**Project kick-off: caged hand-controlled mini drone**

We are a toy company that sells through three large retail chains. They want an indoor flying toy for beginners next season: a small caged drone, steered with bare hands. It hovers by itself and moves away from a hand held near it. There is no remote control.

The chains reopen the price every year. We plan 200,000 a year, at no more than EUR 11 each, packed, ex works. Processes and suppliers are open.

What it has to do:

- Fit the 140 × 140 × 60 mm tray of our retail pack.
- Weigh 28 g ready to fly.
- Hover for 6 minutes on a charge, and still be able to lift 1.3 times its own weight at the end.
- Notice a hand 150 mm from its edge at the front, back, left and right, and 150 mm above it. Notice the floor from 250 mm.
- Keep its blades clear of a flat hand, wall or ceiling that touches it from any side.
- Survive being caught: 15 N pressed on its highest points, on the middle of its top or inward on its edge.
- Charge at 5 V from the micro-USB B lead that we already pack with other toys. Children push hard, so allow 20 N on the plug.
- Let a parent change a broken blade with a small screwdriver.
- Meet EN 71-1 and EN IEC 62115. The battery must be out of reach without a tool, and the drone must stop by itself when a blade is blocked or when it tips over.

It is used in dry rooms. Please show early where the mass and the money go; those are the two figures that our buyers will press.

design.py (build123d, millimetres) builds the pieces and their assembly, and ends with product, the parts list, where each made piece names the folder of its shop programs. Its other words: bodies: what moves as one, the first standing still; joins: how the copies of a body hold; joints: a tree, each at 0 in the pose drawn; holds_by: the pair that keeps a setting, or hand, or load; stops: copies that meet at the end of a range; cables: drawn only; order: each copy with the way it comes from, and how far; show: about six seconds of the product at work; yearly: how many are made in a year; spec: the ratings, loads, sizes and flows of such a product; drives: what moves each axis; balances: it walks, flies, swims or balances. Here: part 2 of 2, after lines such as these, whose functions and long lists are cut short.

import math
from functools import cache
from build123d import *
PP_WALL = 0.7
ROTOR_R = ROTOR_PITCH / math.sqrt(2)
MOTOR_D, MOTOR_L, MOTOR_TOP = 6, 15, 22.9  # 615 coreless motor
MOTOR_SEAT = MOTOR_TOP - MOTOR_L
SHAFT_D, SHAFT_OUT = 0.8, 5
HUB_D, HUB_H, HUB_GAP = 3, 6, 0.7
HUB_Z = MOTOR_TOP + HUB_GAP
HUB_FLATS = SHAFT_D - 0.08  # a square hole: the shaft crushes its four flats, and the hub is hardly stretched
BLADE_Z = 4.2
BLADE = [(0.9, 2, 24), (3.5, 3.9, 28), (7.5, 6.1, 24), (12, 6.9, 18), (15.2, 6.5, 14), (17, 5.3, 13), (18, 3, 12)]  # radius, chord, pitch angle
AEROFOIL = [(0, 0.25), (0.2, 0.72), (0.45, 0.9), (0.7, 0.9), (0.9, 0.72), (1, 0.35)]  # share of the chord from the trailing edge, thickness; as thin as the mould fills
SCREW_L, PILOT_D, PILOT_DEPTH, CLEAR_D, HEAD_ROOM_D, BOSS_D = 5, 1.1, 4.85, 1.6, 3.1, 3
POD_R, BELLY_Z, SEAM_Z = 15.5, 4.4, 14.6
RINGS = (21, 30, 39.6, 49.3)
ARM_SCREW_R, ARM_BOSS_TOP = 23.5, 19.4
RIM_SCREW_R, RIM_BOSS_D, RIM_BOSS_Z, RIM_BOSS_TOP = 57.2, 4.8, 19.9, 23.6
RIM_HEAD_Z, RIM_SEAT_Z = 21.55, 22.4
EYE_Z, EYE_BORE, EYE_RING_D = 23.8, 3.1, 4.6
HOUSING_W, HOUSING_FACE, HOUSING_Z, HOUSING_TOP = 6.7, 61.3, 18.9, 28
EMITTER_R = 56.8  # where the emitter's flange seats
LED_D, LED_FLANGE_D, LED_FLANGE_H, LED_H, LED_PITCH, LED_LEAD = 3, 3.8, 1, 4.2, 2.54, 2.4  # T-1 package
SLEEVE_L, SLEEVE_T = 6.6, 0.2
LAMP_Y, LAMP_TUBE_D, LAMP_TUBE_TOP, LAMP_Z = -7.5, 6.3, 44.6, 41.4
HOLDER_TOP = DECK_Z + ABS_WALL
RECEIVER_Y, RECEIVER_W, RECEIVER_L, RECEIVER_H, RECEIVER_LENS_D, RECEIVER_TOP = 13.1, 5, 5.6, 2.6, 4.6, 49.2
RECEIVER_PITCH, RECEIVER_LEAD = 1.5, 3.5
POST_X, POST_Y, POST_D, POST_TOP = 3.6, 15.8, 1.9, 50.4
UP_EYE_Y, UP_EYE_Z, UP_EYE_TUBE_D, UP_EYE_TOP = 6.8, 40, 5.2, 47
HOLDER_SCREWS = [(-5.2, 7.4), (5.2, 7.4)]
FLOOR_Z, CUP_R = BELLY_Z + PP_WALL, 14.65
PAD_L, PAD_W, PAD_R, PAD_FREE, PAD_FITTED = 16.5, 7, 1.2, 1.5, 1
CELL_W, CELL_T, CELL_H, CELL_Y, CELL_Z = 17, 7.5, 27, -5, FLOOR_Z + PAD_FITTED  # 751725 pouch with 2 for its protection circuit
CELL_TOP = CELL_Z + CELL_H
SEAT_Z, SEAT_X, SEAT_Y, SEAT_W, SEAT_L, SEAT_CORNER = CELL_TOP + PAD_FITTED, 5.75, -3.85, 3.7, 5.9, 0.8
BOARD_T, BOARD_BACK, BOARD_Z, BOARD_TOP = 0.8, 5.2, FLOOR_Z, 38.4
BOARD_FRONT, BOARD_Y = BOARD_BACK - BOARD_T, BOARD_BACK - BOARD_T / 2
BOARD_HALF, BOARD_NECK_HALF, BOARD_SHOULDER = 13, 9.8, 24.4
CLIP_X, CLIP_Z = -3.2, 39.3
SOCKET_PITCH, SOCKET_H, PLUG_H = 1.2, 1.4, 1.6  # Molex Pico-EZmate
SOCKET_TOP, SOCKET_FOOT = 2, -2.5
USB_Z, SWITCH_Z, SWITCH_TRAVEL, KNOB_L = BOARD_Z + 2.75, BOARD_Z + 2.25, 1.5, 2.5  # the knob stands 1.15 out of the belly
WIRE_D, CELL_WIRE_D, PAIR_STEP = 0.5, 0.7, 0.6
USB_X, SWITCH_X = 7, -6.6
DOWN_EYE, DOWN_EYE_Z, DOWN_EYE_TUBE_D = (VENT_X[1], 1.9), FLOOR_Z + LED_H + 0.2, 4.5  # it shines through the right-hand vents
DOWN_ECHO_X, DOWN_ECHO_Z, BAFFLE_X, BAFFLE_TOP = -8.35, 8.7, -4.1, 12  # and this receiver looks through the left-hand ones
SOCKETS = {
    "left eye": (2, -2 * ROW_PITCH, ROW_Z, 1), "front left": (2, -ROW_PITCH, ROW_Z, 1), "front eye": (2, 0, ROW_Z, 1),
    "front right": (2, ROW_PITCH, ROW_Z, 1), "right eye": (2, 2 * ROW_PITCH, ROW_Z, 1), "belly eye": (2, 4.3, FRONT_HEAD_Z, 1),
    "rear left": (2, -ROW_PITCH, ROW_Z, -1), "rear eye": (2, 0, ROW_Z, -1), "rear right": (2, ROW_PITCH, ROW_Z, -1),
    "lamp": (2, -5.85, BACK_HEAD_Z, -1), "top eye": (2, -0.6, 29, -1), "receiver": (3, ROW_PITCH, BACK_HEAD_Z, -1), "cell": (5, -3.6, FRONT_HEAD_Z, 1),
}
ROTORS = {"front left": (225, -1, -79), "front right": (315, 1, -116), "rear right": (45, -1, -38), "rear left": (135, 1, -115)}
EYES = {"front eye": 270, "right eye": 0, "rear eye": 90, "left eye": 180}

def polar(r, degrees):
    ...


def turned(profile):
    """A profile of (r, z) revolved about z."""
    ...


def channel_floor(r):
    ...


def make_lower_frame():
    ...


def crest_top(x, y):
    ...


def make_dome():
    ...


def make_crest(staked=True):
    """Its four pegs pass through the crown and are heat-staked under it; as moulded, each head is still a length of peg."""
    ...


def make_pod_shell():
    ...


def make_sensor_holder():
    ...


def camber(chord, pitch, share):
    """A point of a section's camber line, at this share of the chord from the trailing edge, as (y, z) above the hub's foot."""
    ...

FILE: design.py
@cache
def make_propeller_ccw():
    with BuildPart() as blade:
        for r, chord, pitch in BLADE:
            with BuildSketch(Plane.YZ.offset(r)):
                with BuildLine():
                    back, face = (Spline([Vector(camber(chord, pitch, share)) + (0, way * thick / 2) for share, thick in AEROFOIL]) for way in (1, -1))
                    Line(back @ 0, face @ 0)
                    Line(back @ 1, face @ 1)
                make_face()
        loft()
    with BuildPart() as propeller:
        add(turned([(0, 0), (HUB_D / 2 - 0.08, 0), (HUB_D / 2, BLADE_Z), (HUB_D / 2 - 0.03, HUB_H - 0.5), (HUB_D / 2 - 0.5, HUB_H), (0, HUB_H)]))
        with PolarLocations(0, 2):
            add(blade.part)
        with BuildSketch():
            Rectangle(HUB_FLATS, HUB_FLATS, rotation=45)
        extrude(amount=SHAFT_OUT - HUB_GAP, mode=Mode.SUBTRACT)
        add(turned([(0, 0), (SHAFT_D / 2 + 0.25, 0), (HUB_FLATS / 2 - 0.05, 0.35), (0, 0.35)]), mode=Mode.SUBTRACT)
    return propeller.part


@cache
def make_propeller_cw():
    with BuildPart() as propeller:
        add(mirror(make_propeller_ccw(), about=Plane.XZ, mode=Mode.PRIVATE))
    return propeller.part


def make_control_board():
    """It stands upright on the cup's floor: its y is the product's z, from its lower edge."""
    half = [(BOARD_HALF, BOARD_Z), (BOARD_HALF, BOARD_SHOULDER), (BOARD_NECK_HALF, BOARD_SHOULDER), (BOARD_NECK_HALF, BOARD_TOP)]
    with BuildPart() as board:
        with BuildSketch() as outline:
            Polygon(*[(x, z - BOARD_Z) for x, z in half], *[(-x, z - BOARD_Z) for x, z in reversed(half)], align=None)
            fillet(outline.vertices(), 0.5)
        extrude(amount=BOARD_T)
    return board.part


def make_foam_pad():
    with BuildPart() as pad:
        with BuildSketch():
            RectangleRounded(PAD_L, PAD_W, PAD_R)
        extrude(amount=PAD_FREE)
    return pad.part


def make_motor():
    """Can, end cap, two sintered bushes and the fixed magnet between them."""
    r, bush, shaft, low = MOTOR_D / 2, SHAFT_D / 2 + 0.02, SHAFT_D / 2 + 0.2, -MOTOR_L
    return turned([(0, low), (r - 0.15, low), (r, low + 0.15), (r, -0.15), (r - 0.15, 0), (bush, 0), (bush, -1.5), (shaft, -1.5), (shaft, -8.5), (bush, -8.5), (bush, -10),
                   (1.95, -10), (1.95, -1.2), (r - 0.3, -1.2), (r - 0.3, low + 2.6), (1.1, low + 2.6), (1.1, low + 1), (0, low + 1)])


def make_motor_rotor():
    """Shaft, commutator and the self-supporting winding that runs between magnet and can."""
    shaft, low = SHAFT_D / 2, 1.05 - MOTOR_L
    return turned([(0, low), (0.7, low), (0.7, -11.6), (2.55, -11.6), (2.55, -1.8), (2.15, -1.8), (2.15, -10.1), (shaft, -10.1), (shaft, SHAFT_OUT - 0.1), (shaft - 0.1, SHAFT_OUT), (0, SHAFT_OUT)])


def make_led():
    """T-1 package with cropped leads; the origin is on the face of the flange that seats."""
    with BuildPart() as led:
        Cylinder(LED_D / 2, LED_H - LED_D / 2, align=(Align.CENTER, Align.CENTER, Align.MIN))
        with Locations((0, 0, LED_H - LED_D / 2)):
            Sphere(LED_D / 2, arc_size1=0, align=(Align.CENTER, Align.CENTER, Align.MIN))
        Cylinder(LED_FLANGE_D / 2, LED_FLANGE_H, align=(Align.CENTER, Align.CENTER, Align.MAX))
        with GridLocations(LED_PITCH, 0, 2, 1):
            Box(0.5, 0.5, LED_FLANGE_H + LED_LEAD, align=(Align.CENTER, Align.CENTER, Align.MAX))
    return led.part


def make_emitter_sleeve():
    """Black heat-shrink tube as shrunk: round over the flange, up to its seat, and flat over the leads and their solder joints."""
    back = -LED_FLANGE_H - SLEEVE_T
    with BuildPart() as sleeve:
        add(turned([(0, back), (LED_FLANGE_D / 2 + SLEEVE_T, back), (LED_FLANGE_D / 2 + SLEEVE_T, 0), (LED_FLANGE_D / 2, 0), (LED_FLANGE_D / 2, -LED_FLANGE_H), (0, -LED_FLANGE_H)]))
        for top, skin, mode in ((back, 2 * SLEEVE_T, Mode.ADD), (-LED_FLANGE_H, 0, Mode.SUBTRACT)):
            for z, wide in ((top, 3.4), (-LED_FLANGE_H - LED_LEAD - 0.6, 3.4), (-SLEEVE_L, 1.5)):
                with BuildSketch(Plane.XY.offset(z)):
                    SlotOverall(wide + skin, 0.9 + skin)
            loft(ruled=True, mode=mode)
    return sleeve.part


def make_belly_receiver():
    """Side-looking package, 6.8 x 3 x 3.2, with its two lenses down."""
    with BuildPart() as receiver:
        with Locations((0, -0.8, 1.5)):
            Box(6.8, 2.2, 3)
        with Locations((0, -1.8, 1.5)), GridLocations(2.4, 0, 2, 1):
            Sphere(1.1)
    return receiver.part


def make_receiver():
    """It lies on its back, lens up, with its three leads bent down in front."""
    with BuildPart() as receiver:
        Box(RECEIVER_W, RECEIVER_L, RECEIVER_H, align=(Align.CENTER, Align.CENTER, Align.MIN))
        with Locations((0, 0, RECEIVER_TOP - HOLDER_TOP - RECEIVER_LENS_D / 2)):
            Sphere(RECEIVER_LENS_D / 2)
        with Locations((0, -RECEIVER_L / 2 - 0.7, 1.2)), GridLocations(RECEIVER_PITCH, 0, 3, 1):
            Box(0.45, 0.8, 0.4, align=(Align.CENTER, Align.MIN, Align.MAX))
            Box(0.45, 0.4, RECEIVER_LEAD + 1.2, align=(Align.CENTER, Align.MIN, Align.MAX))
    return receiver.part


def make_cell():
    with BuildPart() as cell:
        Box(CELL_W, CELL_T, CELL_H, align=(Align.CENTER, Align.CENTER, Align.MIN))
        fillet(cell.edges().filter_by(Axis.Z), 1.5)
    return cell.part


def plug_plan(ways, grip=0):
    """A plug seen from above, with the corner cut off that keys it."""
    half, top, foot = SOCKET_PITCH * ways / 2 + 0.45 + grip, SOCKET_TOP - 0.6, SOCKET_FOOT + 0.3
    with BuildSketch() as plan:
        Polygon((-half, foot), (half, foot), (half, top - 0.6), (half - 0.6, top), (-half, top), align=None)
    return plan.sketch


def make_socket(ways):
    with BuildPart() as socket:  # Molex 78171
        with Locations((0, SOCKET_FOOT)):
            Box(SOCKET_PITCH * ways + 1.8, SOCKET_TOP - SOCKET_FOOT, SOCKET_H, align=(Align.CENTER, Align.MIN, Align.MIN))
        extrude(Pos(0, 0, 0.3) * plug_plan(ways), amount=SOCKET_H, mode=Mode.SUBTRACT)
        with Locations((0, SOCKET_FOOT, 0.55)):
            Box(SOCKET_PITCH * ways, 1, SOCKET_H, align=(Align.CENTER, Align.CENTER, Align.MIN), mode=Mode.SUBTRACT)
    return socket.part


def make_plug(ways):
    with BuildPart() as plug:  # Molex 78172
        extrude(Pos(0, 0, 0.3) * plug_plan(ways, 0.02), amount=PLUG_H - 0.3)
        chamfer(plug.edges().group_by(Axis.Z)[0], 0.1)
    return plug.part


def make_usb_socket():
    """Micro-USB B: the mouth is 6.9 x 1.85, with the tongue in it."""
    def mouth(grow):
        half, top = 3.45 + grow, 2.15 + grow
        with BuildSketch(Plane.XZ.offset(3.45)) as shape:
            Polygon((-half, 0.3 - grow), (half, 0.3 - grow), (half, top - 0.75), (half - 0.75, top), (0.75 - half, top), (-half, top - 0.75), align=None)
        return shape.sketch

    with BuildPart() as socket:
        extrude(mouth(0.3), amount=5, dir=(0, 1, 0))
        extrude(mouth(0), amount=3.6, dir=(0, 1, 0), mode=Mode.SUBTRACT)
        with Locations((0, -1.1, 0.9)):
            Box(5, 2.8, 0.6)
    return socket.part


def make_power_switch():
    with BuildPart() as switch:
        with Locations((0, -0.3)):
            Box(6.7, 2.6, 1.4, align=(Align.CENTER, Align.CENTER, Align.MIN))
        with Locations((0, -0.4, 0.7)):
            Box(3 + SWITCH_TRAVEL, 1.6, 0.9, mode=Mode.SUBTRACT)
        with Locations((0, -1.4, 0.7)):
            Box(1.5 + SWITCH_TRAVEL, 0.6, 0.9, mode=Mode.SUBTRACT)
    return switch.part


def make_switch_slider():
    with BuildPart() as slider:
        with Locations((0, -0.4, 0.7)):
            Box(3, 1.54, 0.84)
        with Locations((0, -1, 0.7)):
            Box(1.3, 0.6 + KNOB_L, 0.84, align=(Align.CENTER, Align.MAX, Align.CENTER))
    return slider.part


def make_screw():
    """Pan-head screw for plastics, 1.4 mm, with a cross recess."""
    with BuildPart() as screw:
        add(turned([(0, -SCREW_L), (0.15, -SCREW_L), (0.7, 1.12 - SCREW_L), (0.7, 0), (1.33, 0), (1.33, 0.6), (0.95, 1.16), (0, 1.16)]))
        with Locations((0, 0, 1.16)):
            Box(1.4, 0.3, 1, mode=Mode.SUBTRACT)
            Box(0.3, 1.4, 1, mode=Mode.SUBTRACT)
    return screw.part


def on_board(x, z, side):
    """The place of a part on the board's front (1) or back (-1)."""
    return Location((x, BOARD_FRONT, z), (90, 0, 0)) if side > 0 else Location((x, BOARD_BACK, z), (90, 180, 0))


def socket_places(ways):
    return [on_board(*spot) for n, *spot in SOCKETS.values() if n == ways]


def rotor_place(name, z):
    bearing, _, rest = ROTORS[name]
    return Location((*polar(ROTOR_R, bearing), z), (0, 0, rest))


def eye_place(bearing):
    return Rot(0, 0, bearing) * Location((EMITTER_R, 0, EYE_Z), (0, 90, 90))


def cores(start, way, socket, finishes, d=WIRE_D):
    """One cable for each core of a lead, by the plug's pins. start is the direction in which it leaves its part; way lists
    the lead's middle and the step from core to core, and the lead ends in the plug of the socket named."""
    plug = on_board(*SOCKETS[socket][1:])
    mouth, inward, step = (plug * Pos(0, SOCKET_FOOT + 0.3, 1)).position, plug.y_axis.direction, plug.x_axis.direction * SOCKET_PITCH
    hand = math.copysign(1, step.dot(Vector(way[-1][1])))
    way = [*((Vector(at), Vector(across) * hand) for at, across in way), (mouth - inward * 0.3, step), (mouth, step)]
    cables = []
    for k, finish in enumerate(finishes):
        points = [at + across * (k - (len(finishes) - 1) / 2) for at, across in way]
        run = Edge.make_spline(points[:-1], [Vector(start), inward], scale=False)
        heads = [*(run.tangent_at(p) for p in points[:-1]), inward]
        through = [["airframe", [round(v, 2) for v in p], [round(v, 3) for v in h]] for p, h in zip(points, heads)]
        cables.append({"d": d, "finish": finish + " plastic", "through": through})
    return cables


def radial(bearing, rows):
    """Rows of (radius, height, step between cores) along a bearing, as the way of a lead."""
    return [((*polar(r, bearing), z), (*polar(step, bearing + 90), 0)) for r, z, step in rows]


def laid(way, points):
    """Carries a pair on through more points, its cores side by side and level."""
    last, across = map(Vector, way[-1])
    for point, after in zip(points, points[1:]):
        run = Vector(after) - last
        side = Vector(-run.Y, run.X, 0).normalized() * PAIR_STEP
        last, across = Vector(point), side * math.copysign(1, side.dot(across))
        way = [*way, (point, tuple(across))]
    return way


def loop(middle, z, radius):
    """Points of a half turn that hangs under z, from the outside in."""
    return [(middle + u, z + v) for u, v in (polar(radius, -angle) for angle in range(0, 181, 45))]


def motor_lead(name):
    """Out of the basket, up the pod's slot, past the screw boss and into the pod; the front ones go round the cell's bay."""
    bearing, hand, _ = ROTORS[name]
    x, y = (round(math.copysign(1, v)) for v in polar(1, bearing))
    way = radial(bearing, [*((r, z, WIRE_D) for r, z in loop(ROTOR_R - 4.25, MOTOR_SEAT, 1.8)), (ROTOR_R - 5.8, 9.4, WIRE_D), (ROTOR_R - 5.2, 12, WIRE_D), (ROTOR_R - 5.2, 14.8, PAIR_STEP),
                           (ROTOR_R - 7.6, 17, 1.9), (ARM_SCREW_R, 16.8, 3.7), (19.5, 16.3, 2), (17, 16, 0.9)])
    inside = [(10.9, 8, 16), (10.9, 3.4, 16.4), (9.7, 0.2, 16.7), (7, -1, 16.7), (5.25, -2.7, 18)] if y < 0 else [(9.8, 9.8, 15.8), (7.4, 8, 16), (5.25, 6.4, 18)]
    return cores((0, 0, -1), laid(way, [(x * u, y * v, z) for u, v, z in inside]), name, ("red", "blue") if hand < 0 else ("white", "black"))


def eye_lead(name):
    """From the emitter's leads through its sleeve, along the channel and into the pod."""
    bearing = EYES[name]
    way = radial(bearing, [(EMITTER_R - LED_FLANGE_H - LED_LEAD, EYE_Z, LED_PITCH), (EMITTER_R - SLEEVE_L, EYE_Z, 0.95), (47.6, 21.5, 0.7),
                           *((r, channel_floor(r) + 0.45, PAIR_STEP) for r in (43.5, 38, RINGS[1], RINGS[0], POD_R))])
    inside = {"front eye": [(-0.3, -13.8, 13.7), (-2.6, -12.2, 13.3), (-7.6, -10.9, 12.4), (-10.9, -7.6, 12), (-11, -2.4, 12), (-8.8, 0.9, 12.6), (-4, 1.3, 14), (-0.8, 2, 16), (0, 3, 18)],
              "right eye": [(12.9, 0.5, 14.3), (11.6, 2.3, 16.3), (10.6, 3.3, 18)], "left eye": [(-12.9, 0.5, 14.3), (-11.6, 2.3, 16.3), (-10.6, 3.3, 18)], "rear eye": [(0, 9.5, 14), (0, 6.6, 18)]}[name]
    return cores((*polar(-1, bearing), 0), laid(way, inside), name, ("black", "black"))


def belly_lead():
    """Out of the belly emitter's sleeve and up between cell and board."""
    way = [((*DOWN_EYE, DOWN_EYE_Z + LED_FLANGE_H + LED_LEAD), LED_PITCH), ((*DOWN_EYE, DOWN_EYE_Z + SLEEVE_L), 0.95), ((*DOWN_EYE, 18), PAIR_STEP), ((9.1, 1.9, 24), PAIR_STEP), ((6.6, 2.5, 28), 0.7), ((4.5, 2.9, 31.4), 1)]
    return cores((0, 0, 1), [(at, (step, 0, 0)) for at, step in way], "belly eye", ("black", "red"))


def head_leads():
    """Lamp, top emitter and receiver hang in loops behind the board, long enough to hold the shell 30 mm up while they are plugged."""
    tail, down = LED_FLANGE_H + LED_LEAD, (0, 0, -1)

    def hanging(x, low=16):
        return [((x, y, z), PAIR_STEP) for y, z in [(11.2, 26), *loop(9.9, low, 2), (7.8, 22)]]

    def abreast(way):
        return [(at, (step, 0, 0)) for at, step in way]

    lamp = [((0, LAMP_Y, LAMP_Z - tail), LED_PITCH), ((0, LAMP_Y + 0.5, 36), 1.4), ((0, -5.3, 35.1), PAIR_STEP), ((-1, -2, 35.3), PAIR_STEP), ((-2.4, 0.4, 38), PAIR_STEP),
            ((CLIP_X, BOARD_Y - 1.9, 40.2), WIRE_D), ((CLIP_X, BOARD_Y - 0.4, 40.2), WIRE_D), ((-3, 6.4, 38.2), WIRE_D), ((-3, 8.2, 35), PAIR_STEP), *hanging(-3.8), ((-5.2, 7.2, 27), 0.9), ((-5.8, 6.6, 29.8), 1.1)]
    top = [((0, UP_EYE_Y, UP_EYE_Z - tail), LED_PITCH), ((0, UP_EYE_Y, UP_EYE_Z - SLEEVE_L), 0.95), ((-0.8, 9, 30), PAIR_STEP), *hanging(-1.8, 13), ((-0.8, 6.8, 25.2), 1)]
    receiver = [*hanging(2.6), ((4.4, 7.2, 27), 0.9), ((5.2, 6.6, 29.8), 1.1)]
    # The receiver's leads are output, ground and supply from the left; half a twist brings them to pins 1 to 3 of its plug
    twist = [((0, RECEIVER_Y - RECEIVER_L / 2 - 0.5, HOLDER_TOP - RECEIVER_LEAD), (-RECEIVER_PITCH, 0, 0)), ((0.9, 10, 36), (-0.7, -0.4, 0)), ((1.6, 10.3, 33), (0, -0.7, 0)), ((2.2, 10.7, 29.5), (0.5, -0.5, 0))]
    leads = {"lamp": (abreast(lamp), ("black", "green")), "top eye": (abreast(top), ("black", "red")), "receiver": (twist + abreast(receiver), ("yellow", "black", "red"))}
    return [core for name, (way, finishes) in leads.items() for core in cores(down, way, name, finishes)]


def cell_lead():
    """From the protection circuit down the cell's back, and in a half turn up to its plug, which stands clear above the cell.
    Pins 1 and 2 are minus, 3 is the thermistor, 4 and 5 are plus."""
    x, back, step = 2.2, CELL_Y + CELL_T / 2, CELL_WIRE_D + 0.1
    way = [((x, back, CELL_TOP - 0.8), (step, 0, 0)), ((x + 0.4, back + 1.7, CELL_TOP - 3.6), (step, 0, 0))]
    for k, ((u, z), (du, dz)) in enumerate(zip(loop(-1, 26.6, 4), loop(0, 0, step))):
        way.append(((u, 0.9 + 0.25 * k, z), (du, 0, dz)))
    return cores((0, 0.7, -0.7), [*way, ((-3.8, 2.9, 31.2), (-1, 0, 0))], "cell", ("black", "black", "white", "red", "red"), CELL_WIRE_D)


if __name__ == "__main__":
    motor, rotor, led, sleeve, foam = make_motor(), make_motor_rotor(), make_led(), make_emitter_sleeve(), make_foam_pad()
    socket, plug, screw = make_socket(2), make_plug(2), make_screw()
    looking_up, looking_down = Location((0, UP_EYE_Y, UP_EYE_Z)), Location((*DOWN_EYE, DOWN_EYE_Z), (180, 0, 0))
    assembly = Compound(children=[
        Location() * make_lower_frame(),  # Lower frame-1
        Location() * make_pod_shell(),  # Pod shell-1
        Location() * make_sensor_holder(),  # Sensor holder-1
        Location() * make_dome(),  # Dome-1
        Location() * make_crest(),  # Crest-1
        *[rotor_place(name, MOTOR_TOP) * motor for name in ROTORS],  # Motor
        *[rotor_place(name, MOTOR_TOP) * rotor for name in ROTORS],  # Motor rotor
        *[rotor_place(name, HUB_Z) * make_propeller_cw() for name in ("front left", "rear right")],  # Propeller CW
        *[rotor_place(name, HUB_Z) * make_propeller_ccw() for name in ("front right", "rear left")],  # Propeller CCW
        *[eye_place(bearing) * led for bearing in EYES.values()],  # Rim emitter
        looking_up * led,  # Top emitter-1
        looking_down * led,  # Belly emitter-1
        *[place * sleeve for place in (*map(eye_place, EYES.values()), looking_up, looking_down)],  # Emitter sleeve
        Location((0, LAMP_Y, LAMP_Z)) * led,  # Status lamp-1
        Location((0, RECEIVER_Y, HOLDER_TOP)) * make_receiver(),  # Receiver-1
        Location((0, BOARD_BACK, BOARD_Z), (90, 0, 0)) * make_control_board(),  # Control board-1
        on_board(DOWN_ECHO_X, DOWN_ECHO_Z, 1) * make_belly_receiver(),  # Belly receiver-1
        on_board(USB_X, USB_Z, -1) * make_usb_socket(),  # Charging socket-1
        on_board(SWITCH_X, SWITCH_Z, -1) * make_power_switch(),  # Power switch-1
        on_board(SWITCH_X - SWITCH_TRAVEL / 2, SWITCH_Z, -1) * make_switch_slider(),  # Switch slider-1
        *[place * socket for place in socket_places(2)],  # Lead socket
        *[place * plug for place in socket_places(2)],  # Lead plug
        socket_places(3)[0] * make_socket(3),  # Receiver socket-1
        socket_places(3)[0] * make_plug(3),  # Receiver plug-1
        socket_places(5)[0] * make_socket(5),  # Cell socket-1
        socket_places(5)[0] * make_plug(5),  # Cell plug-1
        Location((0, CELL_Y, CELL_Z)) * make_cell(),  # Cell-1
        *[Location((0, CELL_Y, z)) * foam for z in (FLOOR_Z, SEAT_Z - PAD_FREE)],  # Foam pad
        *[Location((*polar(ARM_SCREW_R, bearing), ARM_BOSS_TOP + PP_WALL)) * screw for bearing, _, _ in ROTORS.values()],  # Arm screw
        *[Location((*polar(RIM_SCREW_R, bearing), RIM_HEAD_Z), (180, 0, 0)) * screw for bearing, _, _ in ROTORS.values()],  # Rim screw
        *[Location((x, y, HOLDER_TOP)) * screw for x, y in HOLDER_SCREWS],  # Holder screw
    ])

UP, DOWN, FORE, AFT = [0, 0, 1], [0, 0, -1], [0, -1, 0], [0, 1, 0]
FOUR = range(1, 5)
PROPELLERS = ["Propeller CW-1", "Propeller CCW-1", "Propeller CW-2", "Propeller CCW-2"]
MOTOR = "coreless DC motor 615, 3.7 V, 14000 rpm/V, 1 ohm, 1 A, with leads"
EMITTER = "infrared LED 3 mm, 940 nm, 1.35 V 100 mA, 200 mA in pulses"
SWITCH = "slide switch MSK-12C02, SPDT, 2.5 mm knob, 12 V 50 mA"
CONNECTIONS = dict(zip(SOCKETS, [*((f"Lead socket-{k}", f"Lead plug-{k}") for k in range(1, len(SOCKETS) - 1)), ("Receiver socket-1", "Receiver plug-1"), ("Cell socket-1", "Cell plug-1")]))
FRONT, BACK = ([name for name, spot in SOCKETS.items() if spot[3] == side] for side in (1, -1))
HEAD = ["lamp", "top eye", "receiver"]
EMITTERS = [*(f"Rim emitter-{k}" for k in FOUR), "Top emitter-1", "Belly emitter-1"]


def moulded(folder, material, finish):
    return {"folder": folder, "material": material, "finish": finish}


def connector(name, finish, grams):
    return {"bought": f"Molex Pico-EZmate {name}, 1.2 mm pitch, 2.5 A a contact", "finish": finish, "material": "PA6", "grams": grams}


product = {
    "name": "Caged hand-controlled mini drone",
    "yearly": 200000,
    "pieces": {
        "Lower frame": moulded("lower_frame", "PP", "#2b2b2d plastic"),
        "Pod shell": moulded("pod_shell", "PP", "#232325 plastic"),
        "Sensor holder": moulded("sensor_holder", "ABS", "#232325 plastic"),
        "Dome": moulded("dome", "PP", "#2b2b2d plastic"),
        "Crest": moulded("crest", "ABS", "#8fd400 plastic"),
        "Propeller CW": moulded("propeller_cw", "PP", "#38383a plastic"),
        "Propeller CCW": moulded("propeller_ccw", "PP", "#38383a plastic"),
        "Control board": {"folder": "control_board", "material": "FR4", "finish": "green plastic"},  # solder mask
        "Foam pad": {"folder": "foam_pad", "material": "foam", "finish": "dark grey foam"},
        "Motor": {"bought": MOTOR, "finish": "nickel", "material": "steel", "grams": 1.5},  # two of each hand, told apart by their leads' colours
        "Motor rotor": {"bought": MOTOR, "finish": "copper", "material": "copper", "grams": 0.3},
        "Rim emitter": {"bought": EMITTER, "finish": "#7a0d10 plastic", "material": "epoxy", "grams": 0.07},
        "Top emitter": {"bought": EMITTER, "finish": "#3a1012 plastic", "material": "epoxy", "grams": 0.07},
        "Belly emitter": {"bought": EMITTER, "finish": "#7a0d10 plastic", "material": "epoxy", "grams": 0.07},
        "Emitter sleeve": {"bought": "heat-shrink tube 4.8 / 1.6, 7 long", "finish": "black plastic", "material": "polyolefin", "grams": 0.015},
        "Belly receiver": {"bought": "infrared receiver module TSOP75238TR, 38 kHz, 2.5 to 5.5 V", "finish": "#1c1a20 plastic", "material": "epoxy", "grams": 0.09},
        "Status lamp": {"bought": "LED 3 mm, yellow-green, 2.1 V 10 mA", "finish": "#e8f56a plastic", "material": "epoxy", "grams": 0.07},
        "Receiver": {"bought": "infrared receiver module, 38 kHz, 2.7 to 5.5 V", "finish": "#1c1a20 plastic", "material": "epoxy", "grams": 0.2},
        "Cell": {"bought": "lithium-polymer cell 751725, 3.7 V 200 mAh 25C, with protection circuit and thermistor, 27 long overall", "finish": "aluminium", "grams": 5.5},
        "Charging socket": {"bought": "micro-USB B socket, 5 V, Amphenol 10118194", "finish": "nickel", "material": "steel", "grams": 0.2},
        "Power switch": {"bought": SWITCH, "finish": "nickel", "material": "steel", "grams": 0.06},
        "Switch slider": {"bought": SWITCH, "finish": "black plastic", "material": "PA6", "grams": 0.01},
        "Lead socket": connector("2-way header 78171", "black plastic", 0.02),
        "Lead plug": connector("2-way plug 78172", "white plastic", 0.02),
        "Receiver socket": connector("3-way header 78171", "black plastic", 0.03),
        "Receiver plug": connector("3-way plug 78172", "white plastic", 0.03),
        "Cell socket": connector("5-way header 78171", "black plastic", 0.04),
        "Cell plug": connector("5-way plug 78172", "white plastic", 0.04),
        "Arm screw": {"bought": "TAPPING 1.4x5", "finish": "blackened steel"},
        "Rim screw": {"bought": "TAPPING 1.4x5", "finish": "blackened steel"},
        "Holder screw": {"bought": "TAPPING 1.4x5", "finish": "blackened steel"},
    },
    "bodies": {
        "airframe": ["Lower frame-1"],
        **{name + " rotor": [f"Motor rotor-{k}", propeller] for k, name, propeller in zip(FOUR, ROTORS, PROPELLERS)},
        "slider": ["Switch slider-1"],
    },
    "joins": [
        ["Crest-1", "Dome-1", "stake"],
        ["Status lamp-1", "Pod shell-1", "snap"],
        ["Top emitter-1", "Sensor holder-1", "glue"],
        ["Receiver-1", "Sensor holder-1", "glue"],
        ["Foam pad-1", "Cell-1", "glue"],  # self-adhesive
        ["Foam pad-2", "Cell-1", "glue"],  # self-adhesive
        *([f"Motor-{k}", "Lower frame-1", "press"] for k in FOUR),
        *([propeller, f"Motor rotor-{k}", "press"] for k, propeller in zip(FOUR, PROPELLERS)),
        *([emitter, "Lower frame-1", "press"] for emitter in EMITTERS if emitter != "Top emitter-1"),
        *([f"Emitter sleeve-{k}", emitter, "press"] for k, emitter in enumerate(EMITTERS, 1)),  # shrunk on with hot air
        ["Control board-1", "Lower frame-1", "press"],  # between crush ribs; the shell's forks grip its top and hold it down on the floor
        *([part, "Control board-1", "solder"] for part in ("Belly receiver-1", "Charging socket-1", "Power switch-1", *(header for header, _ in CONNECTIONS.values()))),
        *([mate, header, "press"] for header, mate in CONNECTIONS.values()),  # held by their contacts and small detents
    ],
    "joints": [
        *({"name": name, "type": "hinge", "on": "airframe", "moves": name + " rotor", "at": [*polar(ROTOR_R, bearing), MOTOR_TOP], "axis": UP} for name, (bearing, _, _) in ROTORS.items()),
        {"name": "power", "type": "slide", "on": "airframe", "moves": "slider", "at": [SWITCH_X, BOARD_BACK + 0.7, SWITCH_Z], "axis": [1, 0, 0], "range": [0, SWITCH_TRAVEL],
         "holds_by": ["Switch slider-1", "Power switch-1"]},
    ],
    "stops": [{"joint": "power", "at": end, "between": ["Switch slider-1", "Power switch-1"]} for end in (0, SWITCH_TRAVEL)],

    # Direct drive, with a blade drag coefficient of 0.1. Hovering takes about 26000 rpm, 0.38 mN m and 0.6 A a motor. On a cell loaded down to 3.5 V
    # a propeller reaches 34000 rpm, takes 0.65 mN m and 1 A, and lifts 15 g: the four give 1.6 times the weight (1.45 at 3.2 V), after an eighth
    # is lost in the cage. The peak is the torque at the current limit, the motor's rated 1 A.
    "drives": [{"joint": name, "by": [f"Motor-{k}", f"Motor rotor-{k}"], "rated": 0.0004, "peak": 0.00065, "speed": 204000, "brake": False} for k, name in zip(FOUR, ROTORS)],
    "balances": True,
    # Rails
    #   VBUS  5 V, 0.2 A     charging socket -> charger U5, which watches the cell's thermistor and tells the processor when it has finished
    #   VBAT  3.7 V, 4.2 A   5 A cell with its protection circuit, 5-core lead with both poles doubled -> power MOSFET Q5
    #   VSW   3.7 V, 4.2 A   Q5, whose gate the power switch pulls down: switching off cuts the motors and all other drain on the cell
    #   +3V0  3 V, 0.1 A     regulator U4, fed by VSW or VBUS -> processor U1, inertial sensor U2, barometer U3, both receivers
    # Loads
    #   four motors, 1 A each at most: VSW and low-side MOSFETs Q1 to Q4 (5.7 A) with flyback diodes, a pair along each arm on 2.5 A contacts.
    #     The processor reads each one's 50 milliohm shunt in every pulse and holds the duty to 1 A rms, so the motors start softly. Pulses that
    #     stay over 2.5 A for 0.1 s are a blocked rotor, whose winding has then warmed by 1 K, and all four are cut.
    #   four rim emitters, pulsed in turn, a pair along each channel. Front, left and right, whose echo the crest shades: 90 mA from VSW through
    #     emitter followers Q7 to Q9. Rear, in the receiver's open view: 14 mA from a processor pin through a resistor.
    #   top emitter, belly emitter and status lamp: a pin each through a resistor, and a pair each inside the pod; on USB the lamp shows the charge
    #   receivers: +3V0 through an RC filter each, and a processor input each; three cores down the turret, and U6 on the board
    "cables": [*(core for name in ROTORS for core in motor_lead(name)), *(core for name in EYES for core in eye_lead(name)), *belly_lead(), *head_leads(), *cell_lead()],
    "order": [
        {"put": ["Lower frame-1"]},
        *({"put": [f"Motor-{k}", f"Motor rotor-{k}"], "from": UP, "travel": 25} for k in FOUR),
        *(step for k, bearing in zip(FOUR, EYES.values()) for step in (
            {"group": f"eye {k}", "steps": [{"put": [f"Rim emitter-{k}"]}, {"put": [f"Emitter sleeve-{k}"], "from": [*polar(-1, bearing), 0], "travel": 8}]},
            {"put": [f"@eye {k}"], "path": [[*polar(-LED_H - 0.5, bearing), 0], [0, 0, 15]]})),
        {"group": "belly eye", "steps": [{"put": ["Belly emitter-1"]}, {"put": ["Emitter sleeve-6"], "from": UP, "travel": 8}]},
        {"put": ["@belly eye"], "from": UP, "travel": 25},
        {"group": "board", "steps": [
            {"put": ["Control board-1"]},
            {"put": ["Belly receiver-1", *(CONNECTIONS[name][0] for name in FRONT)], "from": FORE, "travel": 10},
            {"put": ["Charging socket-1", *(CONNECTIONS[name][0] for name in BACK)], "from": AFT, "travel": 10},
            {"put": ["Power switch-1", "Switch slider-1"], "from": AFT, "travel": 10}]},
        {"put": ["@board"], "from": UP, "travel": 30},
        # Each plug comes crimped to its part's lead. Every socket stands in the open above the cup, and a gripper pinches plug and board together.
        {"put": [CONNECTIONS[name][1] for name in FRONT if name != "cell"], "path": [[0, -8, 0], [0, 0, 25]]},
        {"put": [CONNECTIONS[name][1] for name in BACK if name not in HEAD], "path": [[0, 8, 0], [0, 0, 25]]},
        # The cell is built in and charged in place. It is set into its open bay and plugged before the pod is closed.
        {"group": "padded cell", "steps": [{"put": ["Cell-1"]}, {"put": ["Foam pad-1"], "from": DOWN, "travel": 5}, {"put": ["Foam pad-2"], "from": UP, "travel": 5}]},
        {"put": ["@padded cell"], "from": UP, "travel": 35},
        {"put": ["Cell plug-1"], "path": [[0, -3, 0], [0, 0, 10]]},
        {"group": "holder", "steps": [
            {"put": ["Sensor holder-1"]},
            {"group": "top eye", "steps": [{"put": ["Top emitter-1"]}, {"put": ["Emitter sleeve-5"], "from": DOWN, "travel": 8}]},
            {"put": ["@top eye"], "from": DOWN, "travel": 8},
            {"put": ["Receiver-1"], "from": UP, "travel": 14}]},
        {"group": "pod", "steps": [
            {"put": ["Pod shell-1"]},
            {"put": ["Status lamp-1"], "from": DOWN, "travel": 35},
            {"put": ["@holder"], "from": UP, "travel": 14},
            {"put": ["Holder screw-1", "Holder screw-2"], "from": UP, "travel": 14}]},
        # One arm holds the pod over the frame while the other plugs its three leads; their loops then sink behind the board.
        {"put": [CONNECTIONS[name][1] for name in HEAD], "from": AFT, "travel": 20},
        {"put": ["@pod"], "from": UP, "travel": 30},
        {"put": [f"Arm screw-{k}" for k in FOUR], "from": UP, "travel": 15},
        {"put": PROPELLERS, "from": UP, "travel": 30},
        {"group": "cage", "steps": [{"put": ["Dome-1"]}, {"put": ["Crest-1"], "from": UP, "travel": 8}]},
        {"put": ["@cage"], "from": UP, "travel": 32},
        {"put": [f"Rim screw-{k}" for k in FOUR], "from": DOWN, "travel": 25},
    ],
    "show": [
        {"move": {"power": SWITCH_TRAVEL}, "seconds": 0.5},
        {"light": True, "seconds": 0.5},
        *({"move": {name: hand * 360 * turns[k] for k, (name, (_, hand, _)) in enumerate(ROTORS.items())}, "seconds": seconds, "steady": True}
          for turns, seconds in (((1, 1, 1, 1), 1), ((5, 5, 5, 5), 1.5), ((9, 7, 9, 7), 1.25), ((13, 11, 11, 9), 1.25))),
    ],
    # The loads are a hand that catches it by the cage or the guard posts, and a charging plug pushed home.
    "spec": {"size": [123.6, 123.6, POST_TOP], "grams": 28, "volts": 3.7, "watts": 6.8, "run_hours": 0.1,
             "loads": [{"on": "Crest-1", "newtons": 15, "way": DOWN, "at": [0, 0, crest_top(0, 0)]},
                       {"on": "Sensor holder-1", "newtons": 15, "way": DOWN, "at": [0, POST_Y, POST_TOP]},
                       {"on": "Lower frame-1", "newtons": 15, "way": [-1, 0, 0], "at": [HOUSING_FACE, 0, HOUSING_Z + 2]},
                       {"on": "Charging socket-1", "newtons": 20, "way": UP, "at": [USB_X, BOARD_BACK + 1.2, USB_Z - 2]}]},
}
